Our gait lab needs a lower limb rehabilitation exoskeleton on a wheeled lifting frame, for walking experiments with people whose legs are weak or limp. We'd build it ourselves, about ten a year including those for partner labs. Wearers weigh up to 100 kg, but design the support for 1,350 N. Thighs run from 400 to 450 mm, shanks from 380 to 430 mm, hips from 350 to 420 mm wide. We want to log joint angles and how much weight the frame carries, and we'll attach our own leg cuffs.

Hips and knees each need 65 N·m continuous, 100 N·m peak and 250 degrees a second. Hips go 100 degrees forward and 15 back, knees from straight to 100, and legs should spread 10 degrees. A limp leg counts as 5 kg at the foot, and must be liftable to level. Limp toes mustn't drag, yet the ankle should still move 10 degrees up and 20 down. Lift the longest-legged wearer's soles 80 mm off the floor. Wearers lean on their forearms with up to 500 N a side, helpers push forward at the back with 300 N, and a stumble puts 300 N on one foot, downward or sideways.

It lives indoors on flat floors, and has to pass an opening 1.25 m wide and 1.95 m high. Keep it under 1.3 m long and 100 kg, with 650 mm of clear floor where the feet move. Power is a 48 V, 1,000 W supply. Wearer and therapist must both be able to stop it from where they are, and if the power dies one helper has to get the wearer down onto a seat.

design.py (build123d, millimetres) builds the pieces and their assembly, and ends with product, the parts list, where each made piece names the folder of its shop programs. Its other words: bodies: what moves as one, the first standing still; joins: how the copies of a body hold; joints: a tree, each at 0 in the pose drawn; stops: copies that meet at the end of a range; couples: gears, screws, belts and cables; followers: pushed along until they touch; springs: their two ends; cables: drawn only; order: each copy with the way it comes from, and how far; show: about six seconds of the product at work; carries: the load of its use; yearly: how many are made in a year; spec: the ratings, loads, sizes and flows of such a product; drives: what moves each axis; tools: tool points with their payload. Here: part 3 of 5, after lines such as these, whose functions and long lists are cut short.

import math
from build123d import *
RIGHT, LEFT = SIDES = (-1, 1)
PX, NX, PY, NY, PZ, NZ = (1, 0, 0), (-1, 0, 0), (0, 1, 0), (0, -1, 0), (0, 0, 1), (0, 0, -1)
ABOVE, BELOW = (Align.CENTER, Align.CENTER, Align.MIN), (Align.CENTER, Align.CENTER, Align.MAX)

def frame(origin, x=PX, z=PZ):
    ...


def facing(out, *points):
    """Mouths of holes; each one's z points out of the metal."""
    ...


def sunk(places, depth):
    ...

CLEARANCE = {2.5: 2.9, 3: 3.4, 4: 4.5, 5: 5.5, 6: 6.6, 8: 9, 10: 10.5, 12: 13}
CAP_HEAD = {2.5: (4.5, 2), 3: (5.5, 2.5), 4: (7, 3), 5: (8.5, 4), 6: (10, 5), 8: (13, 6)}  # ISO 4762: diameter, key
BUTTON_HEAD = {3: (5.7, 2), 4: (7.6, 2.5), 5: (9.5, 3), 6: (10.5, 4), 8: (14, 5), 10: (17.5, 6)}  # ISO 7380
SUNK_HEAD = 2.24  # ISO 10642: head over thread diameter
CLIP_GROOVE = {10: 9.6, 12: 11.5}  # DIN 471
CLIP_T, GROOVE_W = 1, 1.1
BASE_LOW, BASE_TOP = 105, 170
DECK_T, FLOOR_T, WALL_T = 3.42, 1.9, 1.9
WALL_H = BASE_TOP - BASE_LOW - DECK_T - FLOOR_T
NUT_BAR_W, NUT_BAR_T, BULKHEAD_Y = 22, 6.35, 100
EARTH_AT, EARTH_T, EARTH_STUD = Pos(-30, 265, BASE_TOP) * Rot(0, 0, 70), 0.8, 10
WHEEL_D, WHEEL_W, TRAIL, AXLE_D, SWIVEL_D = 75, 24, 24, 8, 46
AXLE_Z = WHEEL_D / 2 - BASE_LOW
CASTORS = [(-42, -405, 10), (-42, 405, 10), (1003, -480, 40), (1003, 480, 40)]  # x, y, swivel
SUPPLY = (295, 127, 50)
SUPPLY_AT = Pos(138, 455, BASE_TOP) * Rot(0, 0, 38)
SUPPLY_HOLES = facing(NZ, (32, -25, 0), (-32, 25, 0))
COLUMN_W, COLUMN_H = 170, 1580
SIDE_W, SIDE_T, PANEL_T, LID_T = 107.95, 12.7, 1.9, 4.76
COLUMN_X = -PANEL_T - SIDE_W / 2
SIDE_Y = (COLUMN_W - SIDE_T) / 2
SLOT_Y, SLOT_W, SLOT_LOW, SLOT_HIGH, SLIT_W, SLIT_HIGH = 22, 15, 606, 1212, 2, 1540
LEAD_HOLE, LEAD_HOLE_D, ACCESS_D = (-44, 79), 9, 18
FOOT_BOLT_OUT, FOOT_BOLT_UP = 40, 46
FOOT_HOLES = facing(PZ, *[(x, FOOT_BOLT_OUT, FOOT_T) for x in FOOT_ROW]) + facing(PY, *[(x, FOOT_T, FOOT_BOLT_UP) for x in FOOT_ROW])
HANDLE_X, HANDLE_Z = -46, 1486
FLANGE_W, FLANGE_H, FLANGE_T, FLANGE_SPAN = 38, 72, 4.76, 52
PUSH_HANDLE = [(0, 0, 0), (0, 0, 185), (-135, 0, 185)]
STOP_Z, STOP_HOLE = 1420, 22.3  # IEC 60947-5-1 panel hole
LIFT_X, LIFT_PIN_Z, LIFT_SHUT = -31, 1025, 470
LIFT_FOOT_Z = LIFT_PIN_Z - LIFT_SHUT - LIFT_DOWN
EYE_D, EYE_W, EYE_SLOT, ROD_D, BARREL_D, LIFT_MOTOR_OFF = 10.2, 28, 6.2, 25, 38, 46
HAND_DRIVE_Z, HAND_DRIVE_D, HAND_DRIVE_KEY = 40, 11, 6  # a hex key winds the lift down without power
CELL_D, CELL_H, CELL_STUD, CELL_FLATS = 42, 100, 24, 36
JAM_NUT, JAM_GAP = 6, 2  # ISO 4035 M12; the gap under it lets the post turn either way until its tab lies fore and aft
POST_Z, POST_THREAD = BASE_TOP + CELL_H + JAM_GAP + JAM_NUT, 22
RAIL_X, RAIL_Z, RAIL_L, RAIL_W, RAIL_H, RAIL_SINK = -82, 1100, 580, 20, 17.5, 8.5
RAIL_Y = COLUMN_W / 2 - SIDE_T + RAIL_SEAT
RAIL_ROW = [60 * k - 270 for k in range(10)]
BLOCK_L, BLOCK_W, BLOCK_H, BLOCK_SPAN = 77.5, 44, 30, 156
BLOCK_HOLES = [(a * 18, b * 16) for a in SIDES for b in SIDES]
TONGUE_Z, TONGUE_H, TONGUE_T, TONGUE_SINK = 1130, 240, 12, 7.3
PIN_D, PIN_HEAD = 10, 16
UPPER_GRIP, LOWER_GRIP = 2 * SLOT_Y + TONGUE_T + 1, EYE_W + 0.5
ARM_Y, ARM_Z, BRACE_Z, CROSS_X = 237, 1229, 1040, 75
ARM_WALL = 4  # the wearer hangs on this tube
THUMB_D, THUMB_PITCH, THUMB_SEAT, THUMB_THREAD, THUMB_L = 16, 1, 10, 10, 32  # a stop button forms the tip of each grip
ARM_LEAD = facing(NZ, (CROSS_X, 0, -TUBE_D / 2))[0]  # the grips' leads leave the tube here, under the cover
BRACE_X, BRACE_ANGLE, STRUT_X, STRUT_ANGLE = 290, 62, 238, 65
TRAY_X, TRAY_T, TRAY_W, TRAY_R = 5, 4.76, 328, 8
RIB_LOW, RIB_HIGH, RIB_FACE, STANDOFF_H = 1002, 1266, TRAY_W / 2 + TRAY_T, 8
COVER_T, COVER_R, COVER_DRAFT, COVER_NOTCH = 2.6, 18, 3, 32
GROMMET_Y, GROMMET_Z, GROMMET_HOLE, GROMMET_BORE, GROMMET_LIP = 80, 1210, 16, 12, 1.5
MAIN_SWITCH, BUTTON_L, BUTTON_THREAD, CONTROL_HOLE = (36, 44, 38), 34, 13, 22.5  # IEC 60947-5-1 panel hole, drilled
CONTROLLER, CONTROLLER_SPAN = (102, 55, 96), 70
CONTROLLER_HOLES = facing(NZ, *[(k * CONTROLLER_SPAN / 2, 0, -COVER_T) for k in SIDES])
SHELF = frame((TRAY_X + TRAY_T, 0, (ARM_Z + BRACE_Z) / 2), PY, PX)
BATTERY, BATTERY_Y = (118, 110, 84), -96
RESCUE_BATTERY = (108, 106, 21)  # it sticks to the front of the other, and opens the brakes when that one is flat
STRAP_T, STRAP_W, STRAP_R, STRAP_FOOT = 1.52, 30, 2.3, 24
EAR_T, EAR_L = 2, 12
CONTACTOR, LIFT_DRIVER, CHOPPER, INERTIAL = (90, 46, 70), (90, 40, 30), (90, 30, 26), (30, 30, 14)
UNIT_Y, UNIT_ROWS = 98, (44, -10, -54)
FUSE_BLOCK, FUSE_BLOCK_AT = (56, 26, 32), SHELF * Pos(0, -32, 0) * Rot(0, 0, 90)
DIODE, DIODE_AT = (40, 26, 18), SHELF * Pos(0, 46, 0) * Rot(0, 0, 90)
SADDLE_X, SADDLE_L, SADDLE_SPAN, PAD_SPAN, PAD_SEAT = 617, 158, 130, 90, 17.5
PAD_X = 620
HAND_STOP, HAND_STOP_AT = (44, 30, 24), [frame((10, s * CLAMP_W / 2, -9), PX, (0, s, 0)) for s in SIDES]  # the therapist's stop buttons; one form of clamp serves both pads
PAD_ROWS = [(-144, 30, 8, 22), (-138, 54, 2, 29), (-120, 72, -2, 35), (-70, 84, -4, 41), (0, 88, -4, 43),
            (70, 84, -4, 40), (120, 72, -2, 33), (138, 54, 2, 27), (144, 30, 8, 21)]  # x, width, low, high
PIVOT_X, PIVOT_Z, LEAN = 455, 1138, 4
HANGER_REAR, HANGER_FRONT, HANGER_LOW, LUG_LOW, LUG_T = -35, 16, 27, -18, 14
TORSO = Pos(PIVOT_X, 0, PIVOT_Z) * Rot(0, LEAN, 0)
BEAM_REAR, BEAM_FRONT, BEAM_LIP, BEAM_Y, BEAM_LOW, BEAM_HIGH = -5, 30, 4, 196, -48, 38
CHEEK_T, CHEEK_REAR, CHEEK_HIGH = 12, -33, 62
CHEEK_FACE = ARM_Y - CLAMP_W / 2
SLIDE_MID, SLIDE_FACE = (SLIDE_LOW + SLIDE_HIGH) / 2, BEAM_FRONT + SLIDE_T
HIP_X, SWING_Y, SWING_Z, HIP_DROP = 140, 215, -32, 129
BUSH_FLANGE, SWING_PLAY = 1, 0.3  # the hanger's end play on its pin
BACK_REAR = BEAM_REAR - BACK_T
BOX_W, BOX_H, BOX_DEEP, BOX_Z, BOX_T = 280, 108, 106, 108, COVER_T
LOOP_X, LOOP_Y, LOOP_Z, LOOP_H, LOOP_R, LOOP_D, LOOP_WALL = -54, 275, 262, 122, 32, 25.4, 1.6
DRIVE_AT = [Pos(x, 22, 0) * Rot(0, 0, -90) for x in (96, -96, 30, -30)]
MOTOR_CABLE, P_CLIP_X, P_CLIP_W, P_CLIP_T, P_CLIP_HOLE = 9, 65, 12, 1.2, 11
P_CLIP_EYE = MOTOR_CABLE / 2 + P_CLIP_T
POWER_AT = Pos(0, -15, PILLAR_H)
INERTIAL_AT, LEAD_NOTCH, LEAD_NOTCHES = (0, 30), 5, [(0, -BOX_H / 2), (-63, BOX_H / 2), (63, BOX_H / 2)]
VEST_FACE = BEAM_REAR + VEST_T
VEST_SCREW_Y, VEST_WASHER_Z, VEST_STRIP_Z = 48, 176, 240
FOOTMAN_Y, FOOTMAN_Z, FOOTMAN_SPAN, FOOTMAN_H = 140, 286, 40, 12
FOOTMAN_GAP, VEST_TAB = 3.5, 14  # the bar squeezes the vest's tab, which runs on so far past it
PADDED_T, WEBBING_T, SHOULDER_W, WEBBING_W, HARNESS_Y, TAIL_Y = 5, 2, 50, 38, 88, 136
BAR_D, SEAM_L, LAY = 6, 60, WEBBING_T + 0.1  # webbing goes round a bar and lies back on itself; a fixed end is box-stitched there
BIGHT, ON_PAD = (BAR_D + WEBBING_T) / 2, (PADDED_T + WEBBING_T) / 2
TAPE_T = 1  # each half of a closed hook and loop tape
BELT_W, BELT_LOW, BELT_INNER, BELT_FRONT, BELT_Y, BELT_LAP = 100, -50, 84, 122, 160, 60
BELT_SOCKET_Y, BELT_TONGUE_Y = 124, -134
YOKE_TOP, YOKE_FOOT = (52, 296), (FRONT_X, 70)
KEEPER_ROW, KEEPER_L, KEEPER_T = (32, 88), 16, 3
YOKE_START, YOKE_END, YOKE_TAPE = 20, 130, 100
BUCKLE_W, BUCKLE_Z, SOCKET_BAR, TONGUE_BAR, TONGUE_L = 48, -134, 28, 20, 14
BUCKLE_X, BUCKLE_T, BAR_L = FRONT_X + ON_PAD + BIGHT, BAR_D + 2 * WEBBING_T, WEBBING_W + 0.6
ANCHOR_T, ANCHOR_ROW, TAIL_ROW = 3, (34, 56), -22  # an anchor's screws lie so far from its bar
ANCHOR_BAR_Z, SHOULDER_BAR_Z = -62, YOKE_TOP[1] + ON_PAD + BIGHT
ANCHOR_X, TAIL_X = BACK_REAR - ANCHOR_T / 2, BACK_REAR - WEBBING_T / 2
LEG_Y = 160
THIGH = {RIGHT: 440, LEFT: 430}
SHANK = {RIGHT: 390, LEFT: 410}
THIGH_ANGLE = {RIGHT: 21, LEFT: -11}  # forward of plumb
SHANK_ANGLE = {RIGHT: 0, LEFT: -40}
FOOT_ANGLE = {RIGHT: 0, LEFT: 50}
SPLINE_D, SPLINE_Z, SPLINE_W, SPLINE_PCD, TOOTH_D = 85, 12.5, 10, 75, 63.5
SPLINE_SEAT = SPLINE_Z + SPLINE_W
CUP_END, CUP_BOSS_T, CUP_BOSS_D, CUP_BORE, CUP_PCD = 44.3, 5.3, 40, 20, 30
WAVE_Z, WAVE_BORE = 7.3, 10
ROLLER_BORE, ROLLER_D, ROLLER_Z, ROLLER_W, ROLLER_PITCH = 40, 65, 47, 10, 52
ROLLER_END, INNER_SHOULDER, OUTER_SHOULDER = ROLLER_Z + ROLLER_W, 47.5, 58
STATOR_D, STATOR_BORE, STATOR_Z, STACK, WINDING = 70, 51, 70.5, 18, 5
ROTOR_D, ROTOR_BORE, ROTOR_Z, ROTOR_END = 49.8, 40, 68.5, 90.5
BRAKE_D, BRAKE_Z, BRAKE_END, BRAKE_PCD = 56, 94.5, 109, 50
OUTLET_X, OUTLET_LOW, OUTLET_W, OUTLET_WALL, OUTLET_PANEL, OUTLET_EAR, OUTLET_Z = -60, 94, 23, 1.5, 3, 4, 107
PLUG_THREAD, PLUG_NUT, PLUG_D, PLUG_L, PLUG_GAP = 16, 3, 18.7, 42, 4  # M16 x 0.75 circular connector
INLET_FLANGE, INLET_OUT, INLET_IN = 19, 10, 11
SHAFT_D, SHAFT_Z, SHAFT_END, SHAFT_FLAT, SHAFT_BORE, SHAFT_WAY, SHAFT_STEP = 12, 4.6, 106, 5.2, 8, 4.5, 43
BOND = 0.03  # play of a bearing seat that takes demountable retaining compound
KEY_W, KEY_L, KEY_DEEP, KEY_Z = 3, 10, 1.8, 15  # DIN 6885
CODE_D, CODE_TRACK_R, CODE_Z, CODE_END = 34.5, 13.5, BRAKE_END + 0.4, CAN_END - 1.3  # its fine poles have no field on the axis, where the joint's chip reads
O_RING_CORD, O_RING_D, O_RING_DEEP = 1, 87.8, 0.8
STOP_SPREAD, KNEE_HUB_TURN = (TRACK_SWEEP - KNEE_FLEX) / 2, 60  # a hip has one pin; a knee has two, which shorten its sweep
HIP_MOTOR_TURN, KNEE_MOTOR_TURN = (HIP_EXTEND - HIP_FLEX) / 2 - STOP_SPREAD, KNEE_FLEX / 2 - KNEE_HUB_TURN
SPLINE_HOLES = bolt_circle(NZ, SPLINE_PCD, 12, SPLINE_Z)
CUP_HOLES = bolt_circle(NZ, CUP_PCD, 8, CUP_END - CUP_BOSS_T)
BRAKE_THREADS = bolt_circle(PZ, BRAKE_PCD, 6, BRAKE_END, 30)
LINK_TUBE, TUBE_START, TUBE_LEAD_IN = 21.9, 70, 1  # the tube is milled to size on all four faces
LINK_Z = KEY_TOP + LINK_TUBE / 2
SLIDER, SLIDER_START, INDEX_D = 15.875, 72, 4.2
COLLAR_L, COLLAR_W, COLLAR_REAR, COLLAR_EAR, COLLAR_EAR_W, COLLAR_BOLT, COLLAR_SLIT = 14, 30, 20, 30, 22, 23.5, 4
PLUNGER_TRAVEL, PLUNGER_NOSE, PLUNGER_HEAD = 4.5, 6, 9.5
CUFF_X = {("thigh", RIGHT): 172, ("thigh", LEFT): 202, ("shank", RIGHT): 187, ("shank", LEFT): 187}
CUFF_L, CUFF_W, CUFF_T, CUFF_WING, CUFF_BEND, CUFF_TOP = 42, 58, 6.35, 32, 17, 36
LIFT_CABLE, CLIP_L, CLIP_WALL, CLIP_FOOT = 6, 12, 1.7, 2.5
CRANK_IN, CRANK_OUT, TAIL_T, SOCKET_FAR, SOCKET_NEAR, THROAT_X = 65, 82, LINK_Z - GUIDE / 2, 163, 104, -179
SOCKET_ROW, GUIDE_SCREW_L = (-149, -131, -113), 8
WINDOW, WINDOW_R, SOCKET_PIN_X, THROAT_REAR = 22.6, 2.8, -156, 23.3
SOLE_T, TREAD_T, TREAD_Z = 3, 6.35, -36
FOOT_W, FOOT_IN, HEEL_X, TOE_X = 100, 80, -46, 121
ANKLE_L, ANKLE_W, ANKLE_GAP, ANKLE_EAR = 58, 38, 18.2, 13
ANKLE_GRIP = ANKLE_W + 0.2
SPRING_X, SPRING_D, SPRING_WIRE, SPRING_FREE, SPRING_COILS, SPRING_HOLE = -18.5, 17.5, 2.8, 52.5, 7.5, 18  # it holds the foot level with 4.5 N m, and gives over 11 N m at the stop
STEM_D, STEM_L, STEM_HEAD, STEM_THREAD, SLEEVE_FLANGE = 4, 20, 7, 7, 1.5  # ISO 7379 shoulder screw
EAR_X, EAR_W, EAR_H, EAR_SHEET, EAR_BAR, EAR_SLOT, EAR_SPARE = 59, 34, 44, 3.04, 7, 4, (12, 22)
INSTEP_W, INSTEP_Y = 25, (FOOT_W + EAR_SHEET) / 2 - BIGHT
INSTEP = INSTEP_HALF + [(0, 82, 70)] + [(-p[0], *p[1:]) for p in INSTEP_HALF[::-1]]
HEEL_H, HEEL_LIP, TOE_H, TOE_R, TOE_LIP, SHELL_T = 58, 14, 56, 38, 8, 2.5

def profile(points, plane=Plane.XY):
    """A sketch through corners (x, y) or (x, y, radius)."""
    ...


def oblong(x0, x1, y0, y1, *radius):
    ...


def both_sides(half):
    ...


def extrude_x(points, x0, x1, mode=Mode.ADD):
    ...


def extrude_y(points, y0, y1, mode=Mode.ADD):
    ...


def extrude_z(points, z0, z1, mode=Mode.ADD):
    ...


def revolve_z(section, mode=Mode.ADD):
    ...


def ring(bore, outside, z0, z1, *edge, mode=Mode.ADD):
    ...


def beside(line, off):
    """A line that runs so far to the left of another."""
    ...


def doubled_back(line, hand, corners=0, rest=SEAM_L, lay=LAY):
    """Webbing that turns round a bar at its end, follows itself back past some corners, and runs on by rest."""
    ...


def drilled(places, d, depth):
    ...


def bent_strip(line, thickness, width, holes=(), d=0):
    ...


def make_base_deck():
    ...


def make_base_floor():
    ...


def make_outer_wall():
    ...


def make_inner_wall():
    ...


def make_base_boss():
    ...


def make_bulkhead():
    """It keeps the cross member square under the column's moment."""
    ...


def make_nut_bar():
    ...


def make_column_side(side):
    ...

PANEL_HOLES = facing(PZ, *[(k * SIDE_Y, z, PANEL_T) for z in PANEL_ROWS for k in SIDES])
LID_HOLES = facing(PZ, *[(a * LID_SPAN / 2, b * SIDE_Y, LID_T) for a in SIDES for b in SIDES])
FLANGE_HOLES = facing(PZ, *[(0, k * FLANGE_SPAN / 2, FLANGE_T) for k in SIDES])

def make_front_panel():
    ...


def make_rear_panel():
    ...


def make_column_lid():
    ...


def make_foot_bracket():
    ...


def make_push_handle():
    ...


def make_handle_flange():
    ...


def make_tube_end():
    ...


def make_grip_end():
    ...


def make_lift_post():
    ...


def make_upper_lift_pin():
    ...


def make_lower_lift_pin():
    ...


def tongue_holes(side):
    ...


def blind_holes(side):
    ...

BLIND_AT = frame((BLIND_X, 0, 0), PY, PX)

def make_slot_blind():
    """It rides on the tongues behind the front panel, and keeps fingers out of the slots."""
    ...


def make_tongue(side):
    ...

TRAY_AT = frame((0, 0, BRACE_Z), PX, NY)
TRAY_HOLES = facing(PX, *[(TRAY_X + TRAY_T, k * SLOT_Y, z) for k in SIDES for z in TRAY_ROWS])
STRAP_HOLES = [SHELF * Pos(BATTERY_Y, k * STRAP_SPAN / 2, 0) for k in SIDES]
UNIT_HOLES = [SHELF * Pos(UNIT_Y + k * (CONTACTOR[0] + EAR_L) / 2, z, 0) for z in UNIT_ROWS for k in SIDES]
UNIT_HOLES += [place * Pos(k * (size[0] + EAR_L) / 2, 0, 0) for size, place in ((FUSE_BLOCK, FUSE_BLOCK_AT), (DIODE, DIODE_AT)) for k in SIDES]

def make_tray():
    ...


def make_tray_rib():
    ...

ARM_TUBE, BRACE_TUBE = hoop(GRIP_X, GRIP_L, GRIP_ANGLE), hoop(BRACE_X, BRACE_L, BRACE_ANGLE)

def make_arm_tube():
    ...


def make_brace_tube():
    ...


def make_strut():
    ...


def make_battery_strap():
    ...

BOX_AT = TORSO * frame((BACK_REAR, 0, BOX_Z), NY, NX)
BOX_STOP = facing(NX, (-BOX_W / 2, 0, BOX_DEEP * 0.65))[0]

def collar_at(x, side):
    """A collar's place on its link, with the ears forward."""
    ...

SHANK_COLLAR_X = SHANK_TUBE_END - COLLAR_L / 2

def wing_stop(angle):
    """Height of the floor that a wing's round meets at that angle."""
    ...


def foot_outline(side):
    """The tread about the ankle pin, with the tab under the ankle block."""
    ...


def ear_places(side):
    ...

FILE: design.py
def make_sole():
    with BuildPart() as sole:
        extrude_z(foot_outline(LEFT), 0, SOLE_T)
        extrude_z(oblong(2 - ANKLE_L / 2, ANKLE_L / 2 - 2, 1.5 - ANKLE_W / 2, ANKLE_W / 2 - 1.5, 4), 0, SOLE_T, Mode.SUBTRACT)  # clears the screw heads
    return sole.part


def foot_shell(half, lip):
    """Half a turn of a section about z toward +x, run on straight toward -x."""
    with BuildPart() as shell:
        revolve(profile(half, Plane.XZ.rotated((0, 0, -90))), Axis.Z, 180)
        for k in SIDES:
            extrude_x([(k * p[0], *p[1:]) for p in half], -lip, 0)
    return shell.part


def make_heel_cup():
    r = FOOT_W / 2
    return foot_shell([(0, 0), (r, 0), (r, HEEL_H, 1), (r - SHELL_T, HEEL_H, 1), (r - SHELL_T, 1.5, 6), (0, 1.5)], HEEL_LIP)


def make_toe_cap():
    r = FOOT_W / 2
    return foot_shell([(r - 12, 0), (r, 0), (r, TOE_H, TOE_R), (0, TOE_H), (0, TOE_H - SHELL_T), (r - SHELL_T, TOE_H - SHELL_T, TOE_R - SHELL_T), (r - SHELL_T, 1.5, 2), (r - 12, 1.5)], TOE_LIP)


INSTEP_STRAP = doubled_back(doubled_back(INSTEP, RIGHT, 1, 17)[::-1], LEFT, 2, 30, WEBBING_T + 2 * TAPE_T)
INSTEP_LAP = [(INSTEP_STRAP[-4][0], INSTEP_STRAP[-4][1] + 2), *INSTEP_STRAP[-3:]]  # the free end, where it lies over the instep


def make_instep_strap():
    """It is sewn round one ear, is pulled tight through the other, and closes on itself with hook and loop tape."""
    return bent_strip(INSTEP_STRAP, WEBBING_T, INSTEP_W)


def make_instep_tape(layer):
    """Layer 0 is sewn under the strap's free end, layer 1 on the strap."""
    return bent_strip(beside(INSTEP_LAP, WEBBING_T / 2 + (layer + 0.5) * TAPE_T), TAPE_T, INSTEP_W)


# Bought: fasteners


def make_screw(standard, d, length):
    head, key = (CAP_HEAD if standard == "ISO4762" else BUTTON_HEAD)[d]
    tip = [(0, -length), (d, -length, 0.1 * d)]
    top = {"ISO4762": d, "ISO7380": 0.55 * d, "ISO10642": 0}[standard]
    with BuildPart() as screw:
        if standard == "ISO4762":
            revolve_z(tip + [(d, 0), (head, 0), (head, top, 0.1 * d), (0, top)])
        elif standard == "ISO7380":
            revolve_z(tip + [(d, 0), (head, 0), (head, 0.15 * top), (0.85 * head, 0.55 * top), (0.5 * head, top), (0, top)])
        else:
            revolve_z(tip + [(d, (1 - SUNK_HEAD) * d / 2), (SUNK_HEAD * d, 0), (0, 0)])
        with BuildSketch(Plane.XY.offset(top)):
            RegularPolygon(key / 2, 6, major_radius=False)
        extrude(amount=-0.45 * d, mode=Mode.SUBTRACT)
    return screw.part


def make_tapping_screw():
    with BuildPart() as screw:
        revolve_z([(0, -16), (0.7, -16), (3.5, -13.2), (3.5, 0), (6.6, 0), (6.6, 1.7), (4.5, 2.9), (0, 2.9)])
    return screw.part


def make_ring(bore, outside, z0, z1, *edge):
    """Washers, dowels, magnets and bearing rings."""
    with BuildPart() as part:
        ring(bore, outside, z0, z1, *edge)
    return part.part


def make_circlip(d):
    r = CLIP_GROOVE[d] / 2
    with BuildPart() as clip:
        with BuildSketch():
            with Locations((0, 0.35)):
                Circle(r + 1.45)
            with Locations((0, -r)):
                Rectangle(9.5, 6.6)
            Circle(r + 3.3, mode=Mode.INTERSECT)
            Circle(r, mode=Mode.SUBTRACT)
            Rectangle(2.6, 2 * d, align=(Align.CENTER, Align.MAX), mode=Mode.SUBTRACT)
            with Locations(*[(k * 3, -r - 0.9) for k in SIDES]):
                Circle(0.75, mode=Mode.SUBTRACT)
        extrude(amount=CLIP_T)
    return clip.part


def make_standoff(height=STANDOFF_H):
    with BuildPart() as standoff:
        with BuildSketch():
            RegularPolygon(3.5, 6, major_radius=False, rotation=30)
        extrude(amount=height)
        Cylinder(2, 4.5, align=BELOW)
        drilled(facing(PZ, (0, 0, height)), 4, 7)
    return standoff.part


def make_bush(bore, outside, length, flange):
    with BuildPart() as bush:
        revolve_z([(bore, BUSH_FLANGE - length), (outside, BUSH_FLANGE - length, 0.3), (outside, 0), (flange, 0), (flange, BUSH_FLANGE), (bore, BUSH_FLANGE, 0.3)])
    return bush.part


def make_grommet():
    with BuildPart() as grommet:
        with Locations((0, 0, GROMMET_LIP / 2), (0, 0, -COVER_T - GROMMET_LIP / 2)):
            Cylinder(GROMMET_HOLE / 2 + GROMMET_LIP, GROMMET_LIP)
        fillet(grommet.edges(), 0.6)
        Cylinder(GROMMET_HOLE / 2, COVER_T, align=BELOW)
        Hole(GROMMET_BORE / 2)
    return grommet.part


def make_p_clip():
    with BuildPart() as clip:
        extrude_z(oblong(-P_CLIP_W / 2, P_CLIP_W / 2, 0, P_CLIP_HOLE + 5), 0, EAR_T)
        with Locations(*facing(PX, (0, 0, P_CLIP_EYE))):
            Cylinder(P_CLIP_EYE, P_CLIP_W)
            Cylinder(MOTOR_CABLE / 2, P_CLIP_W, mode=Mode.SUBTRACT)
        drilled(facing(NZ, (0, P_CLIP_HOLE, 0)), CLEARANCE[4], EAR_T)
    return clip.part


def make_spring_screw():
    with BuildPart() as screw:
        revolve_z([(0, -STEM_THREAD), (3, -STEM_THREAD, 0.3), (3, 0), (STEM_D, 0), (STEM_D, STEM_L), (STEM_HEAD, STEM_L), (STEM_HEAD, STEM_L + 3, 0.3), (0, STEM_L + 3)])
        with BuildSketch(Plane.XY.offset(STEM_L + 3)):
            RegularPolygon(1, 6, major_radius=False)
        extrude(amount=-1.5, mode=Mode.SUBTRACT)
    return screw.part


def make_nut(d, flats, height, collar=0):
    with BuildPart() as nut:
        with BuildSketch():
            RegularPolygon(flats / 2, 6, major_radius=False)
            Circle(d / 2, mode=Mode.SUBTRACT)
        extrude(amount=height)
        if collar:
            revolve_z([(d, height), (flats - 0.5, height), (flats - 0.5, height + collar, 0.5), (d, height + collar)])
    return nut.part


def make_cable_clip(d):
    eye, high = CLIP_FOOT + d / 2, CLIP_FOOT + d + CLIP_WALL
    with BuildPart() as clip:
        extrude_x(oblong(-d / 2 - CLIP_WALL, d / 2 + CLIP_WALL, -high, high, 4), -CLIP_L / 2, CLIP_L / 2)
        split(bisect_by=Plane.XY)
        drilled(facing(PX, (CLIP_L / 2, 0, eye)), d + 0.2, CLIP_L)
        extrude_x(oblong(-d / 3, d / 3, eye, high), -CLIP_L, CLIP_L, Mode.SUBTRACT)
    return clip.part


def make_guide_screw():
    with BuildPart() as screw:
        ring(0, 6, -GUIDE_SCREW_L, 0, 0.6)
        with BuildSketch():
            RegularPolygon(1.5, 6, major_radius=False)
        extrude(amount=-3, mode=Mode.SUBTRACT)
    return screw.part


def make_earth_stud():
    with BuildPart() as stud:
        revolve_z([(0, 0), (8, 0), (8, EARTH_T), (5, EARTH_T), (5, EARTH_STUD, 0.5), (0, EARTH_STUD)])
    return stud.part


def make_earth_lug():
    with BuildPart() as lug:
        ring(5.3, 9.5, 0, EARTH_T)
        extrude_z(oblong(3.5, 9, -2, 2), 0, EARTH_T)
        extrude_x(oblong(-2.6, 2.6, 0, 5.2, 2), 8, 18)
    return lug.part


def webbing_bar(x, start, end, low=-BUCKLE_T / 2):
    """Two cheeks with a round bar between them."""
    for k in SIDES:
        extrude_y(oblong(start, end, low, BUCKLE_T / 2, 2), k * BAR_L / 2, k * BUCKLE_W / 2)
    with Locations(*facing(PY, (x, 0, 0))):
        Cylinder(BAR_D / 2, BAR_L)


def buckle_blade(play, mode=Mode.ADD):
    half = [(-5, 8 + play), (TONGUE_L / 2 - play, 8 + play), (TONGUE_L / 2 - play, 12 + play), (TONGUE_L + play, 7 + play)]
    extrude_z(both_sides(half), -1.5 - play, 1.5 + play, mode)


def make_buckle():
    """Two pawls catch behind the barbs of the tongue; it opens only while both their levers are pressed."""
    with BuildPart() as buckle:
        extrude_z(oblong(0, TONGUE_L + 5, -BUCKLE_W / 2, BUCKLE_W / 2, 4), -BIGHT, BIGHT)
        extrude_z(oblong(4, TONGUE_L + 2, -BUCKLE_W / 2 - 3, BUCKLE_W / 2 + 3, 2), -1.5, 1.5)
        buckle_blade(0.1, Mode.SUBTRACT)
        webbing_bar(SOCKET_BAR, TONGUE_L / 2, SOCKET_BAR + 5)
    return buckle.part


def make_buckle_tongue():
    """Its knurled bar slides under load, and jams both layers of webbing against the two jaws."""
    end = -TONGUE_BAR - 21
    with BuildPart() as tongue:
        extrude_z(oblong(-11, 0, -BUCKLE_W / 2, BUCKLE_W / 2, 4), -BIGHT, BIGHT)
        buckle_blade(0)
        webbing_bar(-TONGUE_BAR, end, -5, -2 * BIGHT)
        for low, high in ((-2 * BIGHT, -BIGHT - WEBBING_T / 2), (LAY + WEBBING_T / 2 - BIGHT, BIGHT)):
            extrude_y(oblong(end + 1, end + 5, low, high, 1.4), -BAR_L / 2, BAR_L / 2)
    return tongue.part


ANCHOR_HOLES = facing(PZ, *[(x, 0, ANCHOR_T / 2) for x in ANCHOR_ROW])


def make_strap_anchor():
    """Its bar stands clear of the back plate, so that the webbing meets no edge."""
    with BuildPart() as anchor:
        extrude_z(both_sides([(8, BUCKLE_W / 2), (18, BUCKLE_W / 2, 6), (ANCHOR_ROW[-1] + 11, 10, 8)]), -ANCHOR_T / 2, ANCHOR_T / 2)
        webbing_bar(0, -5, 12)
        drilled(ANCHOR_HOLES, CLEARANCE[6], ANCHOR_T)
    return anchor.part


FOOTMAN_HOLES = facing(NZ, *[(k * FOOTMAN_SPAN / 2, 0, 0) for k in SIDES])


def make_footman_loop():
    with BuildPart() as loop:
        with Locations(*FOOTMAN_HOLES):
            Cylinder(4.5, FOOTMAN_H, align=BELOW)
        with Locations(*facing(PX, (0, 0, FOOTMAN_GAP + BAR_D / 2))):
            Cylinder(BAR_D / 2, FOOTMAN_SPAN)
        drilled(FOOTMAN_HOLES, 4, 7)
    return loop.part


def make_strap_loop():
    with BuildPart() as loop:
        extrude_z(oblong(-KEEPER_L / 2, KEEPER_L / 2, -16, 16, 4), 0, KEEPER_T)
        extrude_z(oblong(KEEPER_T - KEEPER_L / 2, KEEPER_L / 2 - KEEPER_T, -13, 13, 1), 0, KEEPER_T, Mode.SUBTRACT)
    return loop.part


def make_cam_lever():
    with BuildPart() as lever:
        Cylinder(2.5, COLLAR_EAR_W, align=BELOW)
        revolve_z([(0, 0), (9, 0), (9, 6.2), (17, 6.7), (17, 9), (0, 9)])
        with Locations(Pos(0, 0, 16) * Rot(90, 0, 0)):
            Cylinder(8.5, 15)
        extrude_y([(0, 17), (30, 14, 60), (68, 16, 2), (68, 21, 2), (30, 20, 60), (0, 24)], -6.5, 6.5)
    return lever.part


def make_plunger_body():
    """Along z from the middle of the link."""
    with BuildPart() as body:
        revolve_z([(4.1, LINK_TUBE / 2 - 2.5), (PLUNGER_NOSE, LINK_TUBE / 2 - 2.5), (PLUNGER_NOSE, LINK_TUBE / 2 + 0.5), (8, LINK_TUBE / 2 + 0.5), (8, COLLAR_REAR),
                   (14, COLLAR_REAR), (14, COLLAR_REAR + PLUNGER_HEAD, 0.6), (4.1, COLLAR_REAR + PLUNGER_HEAD)])
    return body.part


def make_plunger_pin():
    tip, knob = SLIDER / 2 - PLUNGER_TRAVEL + 0.5, COLLAR_REAR + PLUNGER_HEAD
    with BuildPart() as pin:
        revolve_z([(0, tip), (4, tip, 0.5), (4, knob), (17, knob, 1), (17, knob + 12, 2), (6, knob + 12), (6, knob + 26, 1), (0, knob + 26)])
    return pin.part


# Bought: drive parts


def make_circular_spline():
    with BuildPart() as spline:
        ring(TOOTH_D + 0.1, SPLINE_D, SPLINE_Z, SPLINE_SEAT, 0.5)
        drilled(SPLINE_HOLES, CLEARANCE[4], SPLINE_W)
    return spline.part


def make_flexspline():
    d, floor, boss = TOOTH_D - 0.1, CUP_END - 0.4, CUP_END - CUP_BOSS_T
    with BuildPart() as cup:
        revolve_z([(CUP_BORE, CUP_END, 0.3), (CUP_BOSS_D, CUP_END), (CUP_BOSS_D, floor), (d - 0.8, floor, 2.7), (d - 0.8, SPLINE_SEAT + 0.8), (d, SPLINE_SEAT), (d, SPLINE_Z),
                   (d - 1.9, SPLINE_Z), (d - 1.9, floor - 0.8, 2.3), (CUP_BOSS_D, floor - 0.8), (CUP_BOSS_D, boss), (CUP_BORE, boss)])
        drilled(CUP_HOLES, CLEARANCE[6], CUP_BOSS_T)
    return cup.part


def make_wave_generator():
    with BuildPart() as wave:
        revolve_z([(WAVE_BORE, WAVE_Z), (25, WAVE_Z, 0.5), (25, SPLINE_Z + 0.3), (TOOTH_D - 2.2, SPLINE_Z + 0.3), (TOOTH_D - 2.2, SPLINE_SEAT, 0.5), (WAVE_BORE, SPLINE_SEAT, 0.2)])
        ring(50, 54, SPLINE_Z, SPLINE_Z + 3, mode=Mode.SUBTRACT)  # ball track of the thin bearing
        extrude_z(oblong(0, WAVE_BORE / 2 + 1.4, -KEY_W / 2, KEY_W / 2), WAVE_Z, SPLINE_SEAT, Mode.SUBTRACT)
    return wave.part


def make_roller_ring(outer):
    mid, race = ROLLER_Z + ROLLER_W / 2, ROLLER_PITCH + (0.2 if outer else -0.2)
    d = ROLLER_D if outer else ROLLER_BORE
    with BuildPart() as part:
        revolve_z([(race, ROLLER_Z), (d, ROLLER_Z, 0.5), (d, ROLLER_END, 0.5), (race, ROLLER_END), (race, mid + 2.7), (race + 5.4, mid), (race, mid - 2.7)])
    return part.part


def make_ball_ring(d, race, z, width):
    """A ring of a ball bearing, from its seat d to the race; the balls are a ridge."""
    mid = z + width / 2
    with BuildPart() as part:
        revolve_z([(race, z), (d, z, 0.3), (d, z + width, 0.3), (race, z + width), (race, mid + 1), (race + 2, mid), (race, mid - 1)])
    return part.part


def make_stator():
    with BuildPart() as stator:
        ring(STATOR_BORE, STATOR_D, STATOR_Z, STATOR_Z + STACK)
        with Locations((0, 0, STATOR_Z)):
            with PolarLocations(STATOR_BORE / 2, 18):
                Box(2.4, 1.2, STACK, align=ABOVE, mode=Mode.SUBTRACT)
    return stator.part


def make_windings():
    with BuildPart() as windings:
        for z in (STATOR_Z - WINDING, STATOR_Z + STACK):
            ring(STATOR_BORE + 2.6, STATOR_D - 4, z, z + WINDING, 1)
    return windings.part


def make_rotor():
    with BuildPart() as rotor:
        ring(ROTOR_BORE, ROTOR_D, ROTOR_Z, ROTOR_END, 0.3)
        with Locations((0, 0, ROTOR_Z)):
            with PolarLocations(ROTOR_D / 2, 20):
                Box(5, 0.5, ROTOR_END - ROTOR_Z, align=ABOVE, mode=Mode.SUBTRACT)
    return rotor.part


def make_brake():
    with BuildPart() as brake:
        ring(17, BRAKE_D, BRAKE_Z, BRAKE_END, 0.5)
        ring(0, 45, BRAKE_Z + 1.4, BRAKE_Z + 3.6, mode=Mode.SUBTRACT)
        drilled(BRAKE_THREADS, 3, 7)
    return brake.part


def make_brake_disc():
    with BuildPart() as disc:
        ring(0, 16, BRAKE_Z + 0.5, BRAKE_Z + 7)
        ring(0, 44, BRAKE_Z + 1.5, BRAKE_Z + 3.5)
        with BuildSketch(Plane.XY.offset(BRAKE_Z)):
            Circle(SHAFT_D / 2 + 0.02)
            split(bisect_by=Plane.YZ.offset(SHAFT_FLAT + 0.02), keep=Keep.BOTTOM)
        extrude(amount=8, mode=Mode.SUBTRACT)
    return disc.part


def make_code_disc():
    with BuildPart() as disc:
        revolve_z([(SHAFT_D + BOND, SHAFT_END - 4, 0.3), (16, SHAFT_END - 4), (16, CODE_Z), (CODE_D, CODE_Z), (CODE_D, CODE_END), (9, CODE_END), (9, SHAFT_END), (SHAFT_D + BOND, SHAFT_END)])
    return disc.part


def make_motor_socket():
    with BuildPart() as socket:
        revolve_z([(0, -INLET_IN), (14, -INLET_IN, 0.5), (14, -OUTLET_PANEL), (PLUG_THREAD, -OUTLET_PANEL), (PLUG_THREAD, INLET_OUT, 0.5), (13, INLET_OUT, 0.3), (13, 2), (0, 2)])
        extrude_z(oblong(-INLET_FLANGE / 2, INLET_FLANGE / 2, -INLET_FLANGE / 2, INLET_FLANGE / 2, 1), -OUTLET_PANEL - 2, -OUTLET_PANEL)
        extrude_z(oblong(5.5, 7, -1, 1), 2, INLET_OUT - 1)  # key
    return socket.part


def make_motor_plug():
    end = PLUG_GAP + PLUG_L
    with BuildPart() as plug:
        revolve_z([(0, 2.5), (12.8, 2.5, 0.4), (12.8, INLET_OUT), (PLUG_THREAD, INLET_OUT), (PLUG_THREAD, PLUG_GAP), (PLUG_D, PLUG_GAP, 0.4), (PLUG_D, 17, 0.4), (PLUG_D - 2, 17),
                   (PLUG_D - 2, end - 10), (MOTOR_CABLE + 3, end), (0, end)])
        extrude_z(oblong(5.4, 7, -1.1, 1.1), 2, INLET_OUT - 0.5, Mode.SUBTRACT)  # keyway
    return plug.part


def make_key():
    with BuildPart() as key:
        with BuildSketch():
            SlotOverall(KEY_L, KEY_W)
        extrude(amount=KEY_W)
        chamfer(key.faces().sort_by(Axis.Z)[0].edges() + key.faces().sort_by(Axis.Z)[-1].edges(), 0.2)
    return key.part


def make_o_ring():
    with BuildPart() as seal:
        Torus((SPLINE_D + O_RING_CORD) / 2, O_RING_CORD / 2)
    return seal.part


def rail_section(play):
    half = [(RAIL_W / 2 + play, -play), (RAIL_W / 2 + play, 8 + play), (7.3 + play, 10 + play), (7.3 + play, 12 - play), (RAIL_W / 2 + play, 14 - play), (RAIL_W / 2 + play, RAIL_H + play)]
    return half + [(-y, z) for y, z in half[::-1]]


RAIL_HOLES = facing(PZ, *[(x, 0, RAIL_H) for x in RAIL_ROW])


def make_rail():
    with BuildPart() as rail:
        extrude_x(rail_section(0), -RAIL_L / 2, RAIL_L / 2)
        with Locations(*RAIL_HOLES):
            CounterBoreHole(3, 4.75, RAIL_SINK)
    return rail.part


def make_rail_block():
    with BuildPart() as block:
        extrude_x(oblong(-BLOCK_W / 2, BLOCK_W / 2, 4.6, BLOCK_H), -25.25, 25.25)
        extrude_x(oblong(0.7 - BLOCK_W / 2, BLOCK_W / 2 - 0.7, 4.6, BLOCK_H - 1.3), -BLOCK_L / 2, BLOCK_L / 2)
        extrude_x(rail_section(0.1), -BLOCK_L, BLOCK_L, Mode.SUBTRACT)
        drilled(facing(PZ, *[(x, y, BLOCK_H) for x, y in BLOCK_HOLES]), 5, 6.5)
    return block.part

def make_lift_actuator():
    low, high, top = 18, 63, LIFT_SHUT - 22
    with BuildPart() as case:
        extrude_z(oblong(-LIFT_MOTOR_OFF - 26, 26, -26, 26, 26), low, high)
        extrude_y([(-EYE_W / 2, low), (-EYE_W / 2, -EYE_W / 2, EYE_W / 2), (EYE_W / 2, -EYE_W / 2, EYE_W / 2), (EYE_W / 2, low)], -EYE_W / 2, EYE_W / 2)
        extrude_y(oblong(-EYE_W, EYE_W, -EYE_W, 12), -EYE_SLOT / 2, EYE_SLOT / 2, Mode.SUBTRACT)
        drilled(facing(PY, (0, EYE_W / 2, 0)), EYE_D, EYE_W)
        ring(ROD_D + 0.3, BARREL_D, high, top)
        with Locations((-LIFT_MOTOR_OFF, 0, high)):
            Cylinder(21, 92, align=ABOVE)
        with Locations((-LIFT_MOTOR_OFF, 0, low)):
            Cylinder(5, 11, align=BELOW)
        hand_drive = Plane((-LIFT_MOTOR_OFF - 31, 0, HAND_DRIVE_Z), z_dir=NX)
        with Locations(hand_drive):
            Cylinder(HAND_DRIVE_D / 2, 8, align=BELOW)
        with BuildSketch(hand_drive):
            RegularPolygon(HAND_DRIVE_KEY / 2, 6, major_radius=False)
        extrude(amount=-7, mode=Mode.SUBTRACT)
    return case.part


def make_lift_rod():
    with BuildPart() as rod:
        ring(0, ROD_D, 64 - LIFT_SHUT, ROD_D / 2, 2)
        drilled(facing(PY, (0, ROD_D / 2, 0)), EYE_D, ROD_D)
    return rod.part


def make_load_cell():
    with BuildPart() as cell:
        ring(0, CELL_D, 0, CELL_H, 2)
        with Locations(*[(k * (CELL_FLATS + CELL_D) / 2, 0, z) for k in SIDES for z in (0, CELL_H)]):
            Box(CELL_D, CELL_D, 28, mode=Mode.SUBTRACT)  # spanner flats at each end keep the tightening torque out of the gauge
        ring(0, 12, -CELL_STUD, CELL_H + CELL_STUD, 1)
    return cell.part


# Bought: castors, pads and electrics


def make_castor_head():
    with BuildPart() as head:
        revolve_z([(0, 25), (12, 25, 1), (12, 0), (SWIVEL_D - 4, 0, 1), (SWIVEL_D - 4, -3), (12, -3), (12, -12), (20, -12), (20, -16), (0, -16)])
    return head.part


def make_castor_fork():
    half = WHEEL_W / 2 + 2
    with BuildPart() as fork:
        ring(0, SWIVEL_D, -27, -3.2, 1.5)
        extrude_y([(-20, -10), (36, -14, 8), (TRAIL + 13, AXLE_Z - 13, 12), (TRAIL - 12, AXLE_Z - 13, 12), (-22, -38, 20)], -half - 4, half + 4)
        drilled(facing(PY, (TRAIL, half, AXLE_Z)), WHEEL_D + 5, 2 * half)
        with Locations(Pos(TRAIL, 0, AXLE_Z) * Rot(90, 0, 0)):
            Cylinder(AXLE_D / 2, 2 * half + 11)
        revolve_z([(0, -3), (12.2, -3), (12.2, -11.9), (20.2, -11.9), (20.2, -16.2), (0, -16.2)], Mode.SUBTRACT)
    return fork.part


def make_castor_pedal():
    with BuildPart() as pedal:
        extrude_y([(30, -15), (44, -14, 6), (66, -8, 3), (68, -22, 4), (30, -25)], -13, 13)
        add(make_castor_fork(), mode=Mode.SUBTRACT)
    return pedal.part


def make_castor_wheel():
    with BuildPart() as wheel:
        half = [(AXLE_D / 2 + 0.1, WHEEL_W / 2 + 1.8), (9, WHEEL_W / 2 + 1.8), (27, WHEEL_W / 2), (28, WHEEL_W / 2 - 2), (29, WHEEL_W / 2), (WHEEL_D / 2, WHEEL_W / 2, 7)]
        revolve(profile(both_sides(half)), Axis.Y)
    return wheel.part


def make_arm_pad():
    with BuildPart() as pad:
        for x, width, low, high in PAD_ROWS:
            with BuildSketch(Plane.YZ.offset(x)):
                with Locations((0, (low + high) / 2)):
                    RectangleRounded(width, high - low, 0.45 * (high - low))
        loft()
        split(bisect_by=Plane.XY)
        with Locations(*[(k * 118, 0, 6) for k in SIDES]):
            Cylinder(7, 13, align=BELOW)
        drilled(facing(NZ, *[(SADDLE_X - PAD_X + k * PAD_SPAN / 2, 0, 0) for k in SIDES]), 5, 10)
    return pad.part


def make_case(size, holes=()):
    with BuildPart() as case:
        Box(*size, align=ABOVE)
        fillet(case.edges(), 2)
        if holes:
            drilled(holes, 4, 8)
    return case.part


def make_battery():
    length, width, height = BATTERY
    with BuildPart() as battery:
        add(make_case(BATTERY))
        for k in SIDES:  # the strap lies between these
            extrude_z(oblong(k * (STRAP_W / 2 + 0.15), k * (length / 2 - 4), 4 - width / 2, width / 2 - 4, 2), height, height + 3)
    return battery.part


def make_supply():
    length, width, height = SUPPLY
    with BuildPart() as supply:
        add(make_case(SUPPLY, SUPPLY_HOLES))
        with Locations((28 - length / 2, 0, height)):
            with GridLocations(7, 9, 5, 12):
                Cylinder(2.25, 2, mode=Mode.SUBTRACT)  # vents
        for k in SIDES:
            with Locations(*facing((0, k, 0), *[(x, k * width / 2, z) for x, z in ((-136, 26), (-120, 42), (-114, 10), (48, 44))])):
                Cylinder(2.75, 1.2, align=ABOVE)  # case screws
            extrude_y([(40, 22), (40, 11), (56, 11), (56, 22), (54, 22), (54, 13), (42, 13), (42, 22)], k * width / 2, k * (width / 2 - 1), Mode.SUBTRACT)  # lanced tab under the board
        with Locations((-length / 2, 0, height / 2)):
            Box(16, 60, 18)  # shrouded terminals
    return supply.part


def make_controller():
    length, width, height = CONTROLLER
    with BuildPart() as controller:
        add(make_case(CONTROLLER, sunk(CONTROLLER_HOLES, COVER_T)))
        with Locations(*[(0, k * width / 2, 0.58 * height) for k in SIDES]):
            Box(length - 16, 2, 5, mode=Mode.SUBTRACT)
    return controller.part


def make_controller_face():
    length, width, height = CONTROLLER
    with BuildPart() as face:
        extrude_x(oblong(2 - width / 2, width / 2 - 2, 2, height - 2, 2), length / 2, length / 2 + 2)
        with Locations(*[(length / 2 + 2, k * 13, z) for k in SIDES for z in (14, 30, height - 12)]):
            Box(3, 12, 8, mode=Mode.SUBTRACT)  # sockets
        with Locations(*[(length / 2 + 2, -15, z) for z in (46, 57, 68)]):
            Box(3, 8, 6, mode=Mode.SUBTRACT)
        with Locations(*facing(PX, *[(length / 2 + 2, k * (width / 2 - 6), z) for k in SIDES for z in (5.5, height - 5.5)])):
            Cylinder(2, 1, align=ABOVE)  # screws
    return face.part


def make_eared_unit(size):
    with BuildPart() as unit:
        Box(*size, align=ABOVE)
        Box(size[0] + 2 * EAR_L, size[1], EAR_T, align=ABOVE)
        drilled(facing(NZ, *[(k * (size[0] + EAR_L) / 2, 0, 0) for k in SIDES]), CLEARANCE[4], EAR_T)
    return unit.part


def make_hand_stop():
    with BuildPart() as stop:
        add(make_eared_unit(HAND_STOP))
        revolve_z([(0, 0), (14, 0), (14, HAND_STOP[2] + 6), (30, HAND_STOP[2] + 6, 1), (30, HAND_STOP[2] + 17, 4), (0, HAND_STOP[2] + 17)])
    return stop.part


def make_stop_button():
    with BuildPart() as button:
        revolve_z([(0, -47), (21, -47), (21, -BUTTON_THREAD), (22, -BUTTON_THREAD), (22, 0), (29.5, 0), (29.5, 11, 1), (18, 11), (18, 20), (40, 20, 1.5), (40, 39, 7), (0, 39)])
    return button.part


def make_grip_stop():
    with BuildPart() as button:
        revolve_z([(0, -THUMB_L), (14.5, -THUMB_L, 1), (14.5, -THUMB_THREAD), (THUMB_D, -THUMB_THREAD), (THUMB_D, 0), (THUMB_D + 3.5, 0), (THUMB_D + 3.5, 1.2, 0.6), (0, 1.2)])
        revolve(profile([(0, 0), (THUMB_D / 2, 0), (THUMB_D / 2, 5, 3.5), (0, 5)], Plane.XZ), Axis.Z)
    return button.part


def panel_barrel(length):  # IEC 60947-5-1, 22 mm
    revolve_z([(0, -length), (21, -length), (21, -BUTTON_THREAD), (22, -BUTTON_THREAD), (22, 0), (29.5, 0), (29.5, 6, 1), (0, 6)])


def make_main_switch():
    with BuildPart() as switch:
        panel_barrel(BUTTON_THREAD + 1)
        extrude_z(oblong(-4, 4, -17, 17, 3), 6, 22)
    return switch.part


def make_switch_block():
    """The main switch's contacts, which latch onto its barrel behind the nut."""
    with BuildPart() as block:
        with Locations((0, 0, -BUTTON_THREAD - 1)):
            Box(*MAIN_SWITCH, align=BELOW)
    return block.part


def make_release_switch():
    with BuildPart() as switch:
        panel_barrel(BUTTON_L)
        ring(28, 33, 3, 20, 0.5)  # guard
        extrude_z(oblong(-2.5, 2.5, -10, 10, 2), 6, 18)
    return switch.part


def make_start_button():
    with BuildPart() as button:
        panel_barrel(BUTTON_L)
        ring(22, 23.5, 4, 6, mode=Mode.SUBTRACT)
    return button.part


# Places. Drums and links count right hip, left hip, right knee, left knee.

FIXED = [TORSO * frame((HIP_X, s * LEG_Y, SWING_Z - HIP_DROP), NZ, (0, s, 0)) for s in SIDES]
LINK = [f * Rot(0, 0, -s * (THIGH_ANGLE[s] + LEAN)) for f, s in zip(FIXED, SIDES)]
FIXED += [f * Pos(THIGH[s], 0, 0) for f, s in zip(LINK, SIDES)]
LINK += [f * Rot(0, 0, s * (THIGH_ANGLE[s] - SHANK_ANGLE[s])) for f, s in zip(FIXED[2:], SIDES)]
LINKS = [(link, s) for link in ("thigh", "shank") for s in SIDES]
MOTOR = [f * Rot(0, 0, s * (HIP_MOTOR_TURN if link == "thigh" else KNEE_MOTOR_TURN)) for f, (link, s) in zip(FIXED, LINKS)]
HUB = MOTOR[:2] + [f * Rot(0, 0, s * KNEE_HUB_TURN) for f, s in zip(MOTOR[2:], SIDES)]
STOP_PINS = [["Stop pin-1"], ["Stop pin-2"], ["Stop pin-3", "Stop pin-4"], ["Stop pin-5", "Stop pin-6"]]
CAPS = [["Hip cap-1"], ["Hip cap-2"], ["Knee cap-1"], ["Knee cap-2"]]
ANKLE = [f * Pos(SHANK[s], 0, 0) for f, s in zip(LINK[2:], SIDES)]
FOOT = [Pos((f * Pos(0, 0, LINK_Z)).position) * Rot(0, FOOT_ANGLE[s], 0) for f, s in zip(ANKLE, SIDES)]
ANKLE_BEND = {s: FOOT_ANGLE[s] + SHANK_ANGLE[s] for s in SIDES}
COLLAR = [f * collar_at(THROAT_X, s) for f, s in zip(FIXED[2:], SIDES)] + [f * collar_at(SHANK_COLLAR_X, s) for f, s in zip(LINK[2:], SIDES)]
LEVER = [f * Pos(0, COLLAR_BOLT, COLLAR_EAR_W / 2) * Rot(0, 0, turn) for f, turn in zip(COLLAR, (186, -6, 0, 180))]
PLUNGER = [f * Rot(90, 0, 0) * Pos(0, 0, THROAT_REAR - COLLAR_REAR if link == "thigh" else 0) for f, (link, _) in zip(COLLAR, LINKS)]
CUFF = [f * Pos(CUFF_X[link], 0, 0) for f, link in zip(LINK, LINKS)]
CASTOR = [Pos(x, y, BASE_LOW) * Rot(0, 0, turn) for x, y, turn in CASTORS]
WALLS = [Pos(0, 0, BASE_LOW + FLOOR_T + WALL_H / 2) * Rot(turn, 0, 0) for turn in (180, 0)]
BRACKET = [Pos(COLUMN_X, s * COLUMN_W / 2, BASE_TOP) * Rot(0, 0, 90 - 90 * s) for s in SIDES]
PANEL = [frame((COLUMN_X + k * SIDE_W / 2, 0, BASE_TOP), (0, k, 0), (k, 0, 0)) for k in (1, -1)]
LID = Pos(COLUMN_X, 0, BASE_TOP + COLUMN_H)
FLANGE = [frame((HANDLE_X, s * COLUMN_W / 2, HANDLE_Z), PX, (0, s, 0)) for s in SIDES]
RAIL = [frame((RAIL_X, s * RAIL_Y, RAIL_Z), PZ, (0, -s, 0)) for s in SIDES]
UPPER_PIN = frame((LIFT_X, SLOT_Y + TONGUE_T / 2, LIFT_PIN_Z), PX, PY)
LOWER_PIN = frame((LIFT_X, EYE_W / 2, LIFT_FOOT_Z), PX, PY)
ANKLE_PIN = [f * frame((0, s * ANKLE_W / 2, 0), PX, (0, s, 0)) for f, s in zip(FOOT, SIDES)]
GRIP_WAY = (Vector(ARM_TUBE[0]) - Vector(ARM_TUBE[1])).normalized()
GRIP = [Pos(0, 0, ARM_Z) * p for p in facing(GRIP_WAY, ARM_TUBE[-1], ARM_TUBE[0])]
SADDLE = [Pos(SADDLE_X, s * ARM_Y, ARM_Z) for s in SIDES]
HAND_STOPS = [f * p for f, p in zip(SADDLE, HAND_STOP_AT)]
HANGER_CAP = [Pos(PIVOT_X, s * ARM_Y, ARM_Z) for s in SIDES]
PIVOT = [TORSO * frame((0, s * (CHEEK_FACE + LUG_T), 0), PX, (0, s, 0)) for s in SIDES]
SLIDE = [TORSO * frame((BEAM_FRONT, 0, SLIDE_MID), (0, s, 0), PX) for s in SIDES]
SWING = [TORSO * frame((HIP_X, s * SWING_Y, SWING_Z), PZ, PX) for s in SIDES]
CHANNEL_AT = TORSO * frame((BACK_REAR, 0, LOOP_Z), PY, PZ)
INERTIAL_UNIT = TORSO * frame((BACK_REAR, *INERTIAL_AT), NY, NX)
STOP_BUTTON = [PANEL[1] * Pos(0, STOP_Z, PANEL_T), BOX_AT * BOX_STOP]
YOKE_WAY = (Vector(YOKE_FOOT) - Vector(YOKE_TOP)).normalized()
YOKE = TORSO * frame((YOKE_TOP[0], 0, YOKE_TOP[1]), (YOKE_WAY.X, 0, YOKE_WAY.Y), (-YOKE_WAY.Y, 0, YOKE_WAY.X))
YOKE_TAPES = [YOKE * Pos((YOKE_START + YOKE_END) / 2, s * HARNESS_Y, -PADDED_T / 2) for s in SIDES]
VEST_HOLES = facing(PX, *[(VEST_FACE, k * VEST_SCREW_Y, VEST_WASHER_Z) for k in SIDES])
TAIL_STRAP_HOLES = facing(NX, *[(BACK_REAR - WEBBING_T, k * TAIL_Y, TAIL_ROW) for k in SIDES])
STRIP = [TORSO * frame((VEST_FACE, k * VEST_SCREW_Y, VEST_STRIP_Z), PZ, PX) for k in SIDES]
FOOTMAN = [TORSO * frame((BEAM_REAR, k * FOOTMAN_Y, FOOTMAN_Z), PZ, PX) for k in SIDES]
BELT_AT = TORSO * Pos(0, 0, BELT_LOW + BELT_W / 2)
BUCKLE = [TORSO * frame((BUCKLE_X, s * HARNESS_Y, BUCKLE_Z), PZ, PX) for s in SIDES]
BELT_BUCKLE = BELT_AT * frame((BELT_FRONT - ON_PAD - BIGHT, BELT_SOCKET_Y, 0), NY, NX)
ANCHOR = [TORSO * frame((ANCHOR_X, s * HARNESS_Y, z), along, NX) for z, along in ((ANCHOR_BAR_Z, PZ), (SHOULDER_BAR_Z, NZ)) for s in SIDES]
FILLER = [frame((0, s * (RIB_FACE + STANDOFF_H), z), PX, (0, s, 0)) for s in SIDES for z in (BRACE_Z, ARM_Z)]
DRIVE = [BOX_AT * f for f in DRIVE_AT]
POWER = BOX_AT * POWER_AT
EAR = [f * p for f, s in zip(FOOT, SIDES) for p in ear_places(s)]
INSTEP_AT = [f * frame((EAR_X, -s * FOOT_IN, TREAD_Z), PY, PX) for f, s in zip(FOOT, SIDES)]
SLEEVE = [f * Pos(SPRING_X, 0, wing_stop(ANKLE_BEND[s])) for f, s in zip(FOOT, SIDES)]
LEAD_BUSH = frame((COLUMN_X + LEAD_HOLE[0], -COLUMN_W / 2, BASE_TOP + LEAD_HOLE[1]), PX, NY)

# Cable clips, with x along the cable: on each side two behind the cheek and one on the thigh's cuff clamp
LEG_CLIPS = [[TORSO * frame((CHEEK_REAR, s * (BEAM_Y + CHEEK_T / 2), z), (0, s, 0), NX) for z in (-23, -37)] + [CUFF[i] * frame((0, s * CUFF_W / 2, 28), PX, (0, s, 0))]
             for i, s in enumerate(SIDES)]
COLUMN_CLIPS = [frame((-45, SIDE_Y - SIDE_T / 2, 845), PZ, NY), frame((2 * COLUMN_X, -60, 420), PZ, NX), frame((-88, COLUMN_W / 2, 715), NZ, PY)]


def spring_length(bend):
    """The ankle spring's fitted length with the toes lowered by that angle."""
    return round(wing_stop(bend) - SLEEVE_FLANGE - TREAD_Z, 2)


def make_ankle_spring(bend=0):
    return make_ring(SPRING_D - 2 * SPRING_WIRE, SPRING_D, 0, spring_length(bend))


def placed(piece, frames, holes=(Location(),)):
    return [f * h * piece for f in frames for h in holes]


def upright(y):
    return [TORSO * frame((0, s * y, 0), PX, NY) for s in SIDES]


if __name__ == "__main__":
    assembly = Compound(children=[
        Pos(0, 0, BASE_TOP - DECK_T) * make_base_deck(),  # Base deck-1
        Pos(0, 0, BASE_LOW) * make_base_floor(),  # Base floor-1
        *placed(make_outer_wall(), WALLS),  # Outer wall
        *placed(make_inner_wall(), WALLS),  # Inner wall
        *placed(make_base_boss(), [Pos(x, y, BASE_LOW + FLOOR_T) for x, y, _ in CASTORS] + facing(NZ, (LIFT_X, 0, BASE_TOP - DECK_T))),  # Base boss
        *placed(make_nut_bar(), BRACKET, [Pos(0, FOOT_BOLT_OUT, -DECK_T - NUT_BAR_T)]),  # Nut bar
        *placed(make_bulkhead(), [frame((0, s * BULKHEAD_Y + DECK_T / 2, BASE_LOW + FLOOR_T + WALL_H / 2), PX, NY) for s in SIDES]),  # Bulkhead
        EARTH_AT * make_earth_stud(),  # Earth stud-1
        EARTH_AT * Pos(0, 0, EARTH_T) * make_earth_lug(),  # Earth lug-1
        EARTH_AT * Pos(0, 0, 2 * EARTH_T) * make_nut(5, 8, 4.7, 1.5),  # Earth nut-1
        *placed(make_castor_head(), CASTOR),  # Castor head
        *placed(make_castor_fork(), CASTOR),  # Castor fork
        *placed(make_castor_pedal(), CASTOR),  # Castor pedal
        *placed(make_castor_wheel(), CASTOR, [Pos(TRAIL, 0, AXLE_Z)]),  # Castor wheel
        SUPPLY_AT * make_supply(),  # Power supply-1
        *placed(make_screw("ISO4762", 4, 10), [SUPPLY_AT], sunk(SUPPLY_HOLES, -DECK_T)),  # Supply screw
        Pos(COLUMN_X, -SIDE_Y, BASE_TOP) * make_column_side(RIGHT),  # Right column side-1
        Pos(COLUMN_X, SIDE_Y, BASE_TOP) * make_column_side(LEFT),  # Left column side-1
        *placed(make_foot_bracket(), BRACKET),  # Foot bracket
        *placed(make_screw("ISO4762", 6, 20), BRACKET, FOOT_HOLES),  # Bracket screw
        PANEL[0] * make_front_panel(),  # Front panel-1
        PANEL[1] * make_rear_panel(),  # Rear panel-1
        *placed(make_screw("ISO7380", 4, 10), PANEL, PANEL_HOLES),  # Panel screw
        LID * make_column_lid(),  # Column lid-1
        *placed(make_screw("ISO7380", 4, 12), [LID], LID_HOLES),  # Lid screw
        *placed(make_handle_flange(), FLANGE),  # Handle flange
        *placed(make_push_handle(), FLANGE, [Pos(0, 0, FLANGE_T)]),  # Push handle
        *placed(make_screw("ISO7380", 6, 16), FLANGE, FLANGE_HOLES),  # Flange screw
        *placed(make_tube_end(), FLANGE, [Pos(0, 0, FLANGE_T) * facing(NX, PUSH_HANDLE[-1])[0]]),  # Tube end
        *placed(make_grip_end(), GRIP),  # Grip end
        *placed(make_grip_stop(), sunk(GRIP, -THUMB_SEAT)),  # Grip stop
        *placed(make_stop_button(), STOP_BUTTON),  # Stop button
        *placed(make_ring(22, 29, -6, 0), [f * Pos(0, 0, -t) for f, t in zip(STOP_BUTTON, (PANEL_T, BOX_T))]),  # Stop button nut
        *placed(make_rail(), RAIL),  # Rail
        *placed(make_screw("ISO4762", 5, 16), RAIL, sunk(RAIL_HOLES, RAIL_SINK)),  # Rail screw
        *placed(make_rail_block(), RAIL, [Pos(TONGUE_Z - RAIL_Z + k * BLOCK_SPAN / 2, 0, 0) for k in SIDES]),  # Rail block
        Pos(LIFT_X, 0, BASE_TOP) * make_load_cell(),  # Load cell-1
        Pos(LIFT_X, 0, POST_Z - JAM_NUT) * make_nut(12, 18, JAM_NUT),  # Post nut-1
        Pos(LIFT_X, 0, POST_Z) * make_lift_post(),  # Lift post-1
        Pos(LIFT_X, 0, LIFT_FOOT_Z) * make_lift_actuator(),  # Lift actuator-1
        Pos(LIFT_X, 0, LIFT_PIN_Z) * make_lift_rod(),  # Lift rod-1
        LOWER_PIN * make_lower_lift_pin(),  # Lower lift pin-1
        UPPER_PIN * make_upper_lift_pin(),  # Upper lift pin-1
        *placed(make_circlip(PIN_D), sunk([LOWER_PIN], LOWER_GRIP) + sunk([UPPER_PIN], UPPER_GRIP) + sunk(ANKLE_PIN, ANKLE_GRIP), [Pos(0, 0, -GROOVE_W)]),  # Pin clip
        Pos(0, 0, TONGUE_Z) * make_tongue(RIGHT),  # Right tongue-1
        Pos(0, 0, TONGUE_Z) * make_tongue(LEFT),  # Left tongue-1
        *placed(make_screw("ISO4762", 5, 25), [Pos(0, 0, TONGUE_Z)], sunk(tongue_holes(RIGHT) + tongue_holes(LEFT), TONGUE_SINK)),  # Tongue screw
        Pos(0, 0, TONGUE_Z) * BLIND_AT * make_slot_blind(),  # Slot blind-1
        *placed(make_screw("ISO10642", 3, 8), [Pos(0, 0, TONGUE_Z)], blind_holes(RIGHT) + blind_holes(LEFT)),  # Blind screw
        LEAD_BUSH * make_bush(6.4, LEAD_HOLE_D - 0.1, SIDE_T + 1, 12),  # Cable bush-1
        TRAY_AT * make_tray(),  # Tray-1
        *placed(make_screw("ISO4762", 6, 20), TRAY_HOLES),  # Tray screw
        *placed(make_tray_rib(), [TRAY_AT], [Pos(0, 0, TRAY_W / 2), Pos(0, 0, -TRAY_W / 2 - TRAY_T)]),  # Tray rib
        Pos(0, 0, ARM_Z) * make_arm_tube(),  # Arm tube-1
        Pos(0, 0, ARM_Z) * ARM_LEAD * make_bush(6.4, LEAD_HOLE_D - 0.1, ARM_WALL + 2, 12),  # Tube bush-1
        Pos(0, 0, BRACE_Z) * make_brace_tube(),  # Brace tube-1
        *placed(make_strut(), [Pos(STRUT_X, s * ARM_Y, BRACE_Z) * Rot(0, STRUT_ANGLE - 90, 0) for s in SIDES]),  # Strut
        SHELF * Pos(BATTERY_Y, 0, 0) * make_battery(),  # Battery-1
        SHELF * frame((BATTERY_Y, 0, 0), PY, PX) * make_battery_strap(),  # Battery strap-1
        SHELF * Pos(BATTERY_Y, 0, BATTERY[2] + 3) * make_case(RESCUE_BATTERY),  # Rescue battery-1
        SHELF * Pos(UNIT_Y, UNIT_ROWS[0], 0) * make_eared_unit(CONTACTOR),  # Safety contactor-1
        SHELF * Pos(UNIT_Y, UNIT_ROWS[1], 0) * make_eared_unit(LIFT_DRIVER),  # Lift driver-1
        SHELF * Pos(UNIT_Y, UNIT_ROWS[2], 0) * make_eared_unit(CHOPPER),  # Brake chopper-1
        FUSE_BLOCK_AT * make_eared_unit(FUSE_BLOCK),  # Fuse block-1
        DIODE_AT * make_eared_unit(DIODE),  # Supply diode-1
        *placed(make_screw("ISO7380", 4, 6), sunk(STRAP_HOLES, -STRAP_T) + sunk(UNIT_HOLES, -EAR_T)),  # Unit screw
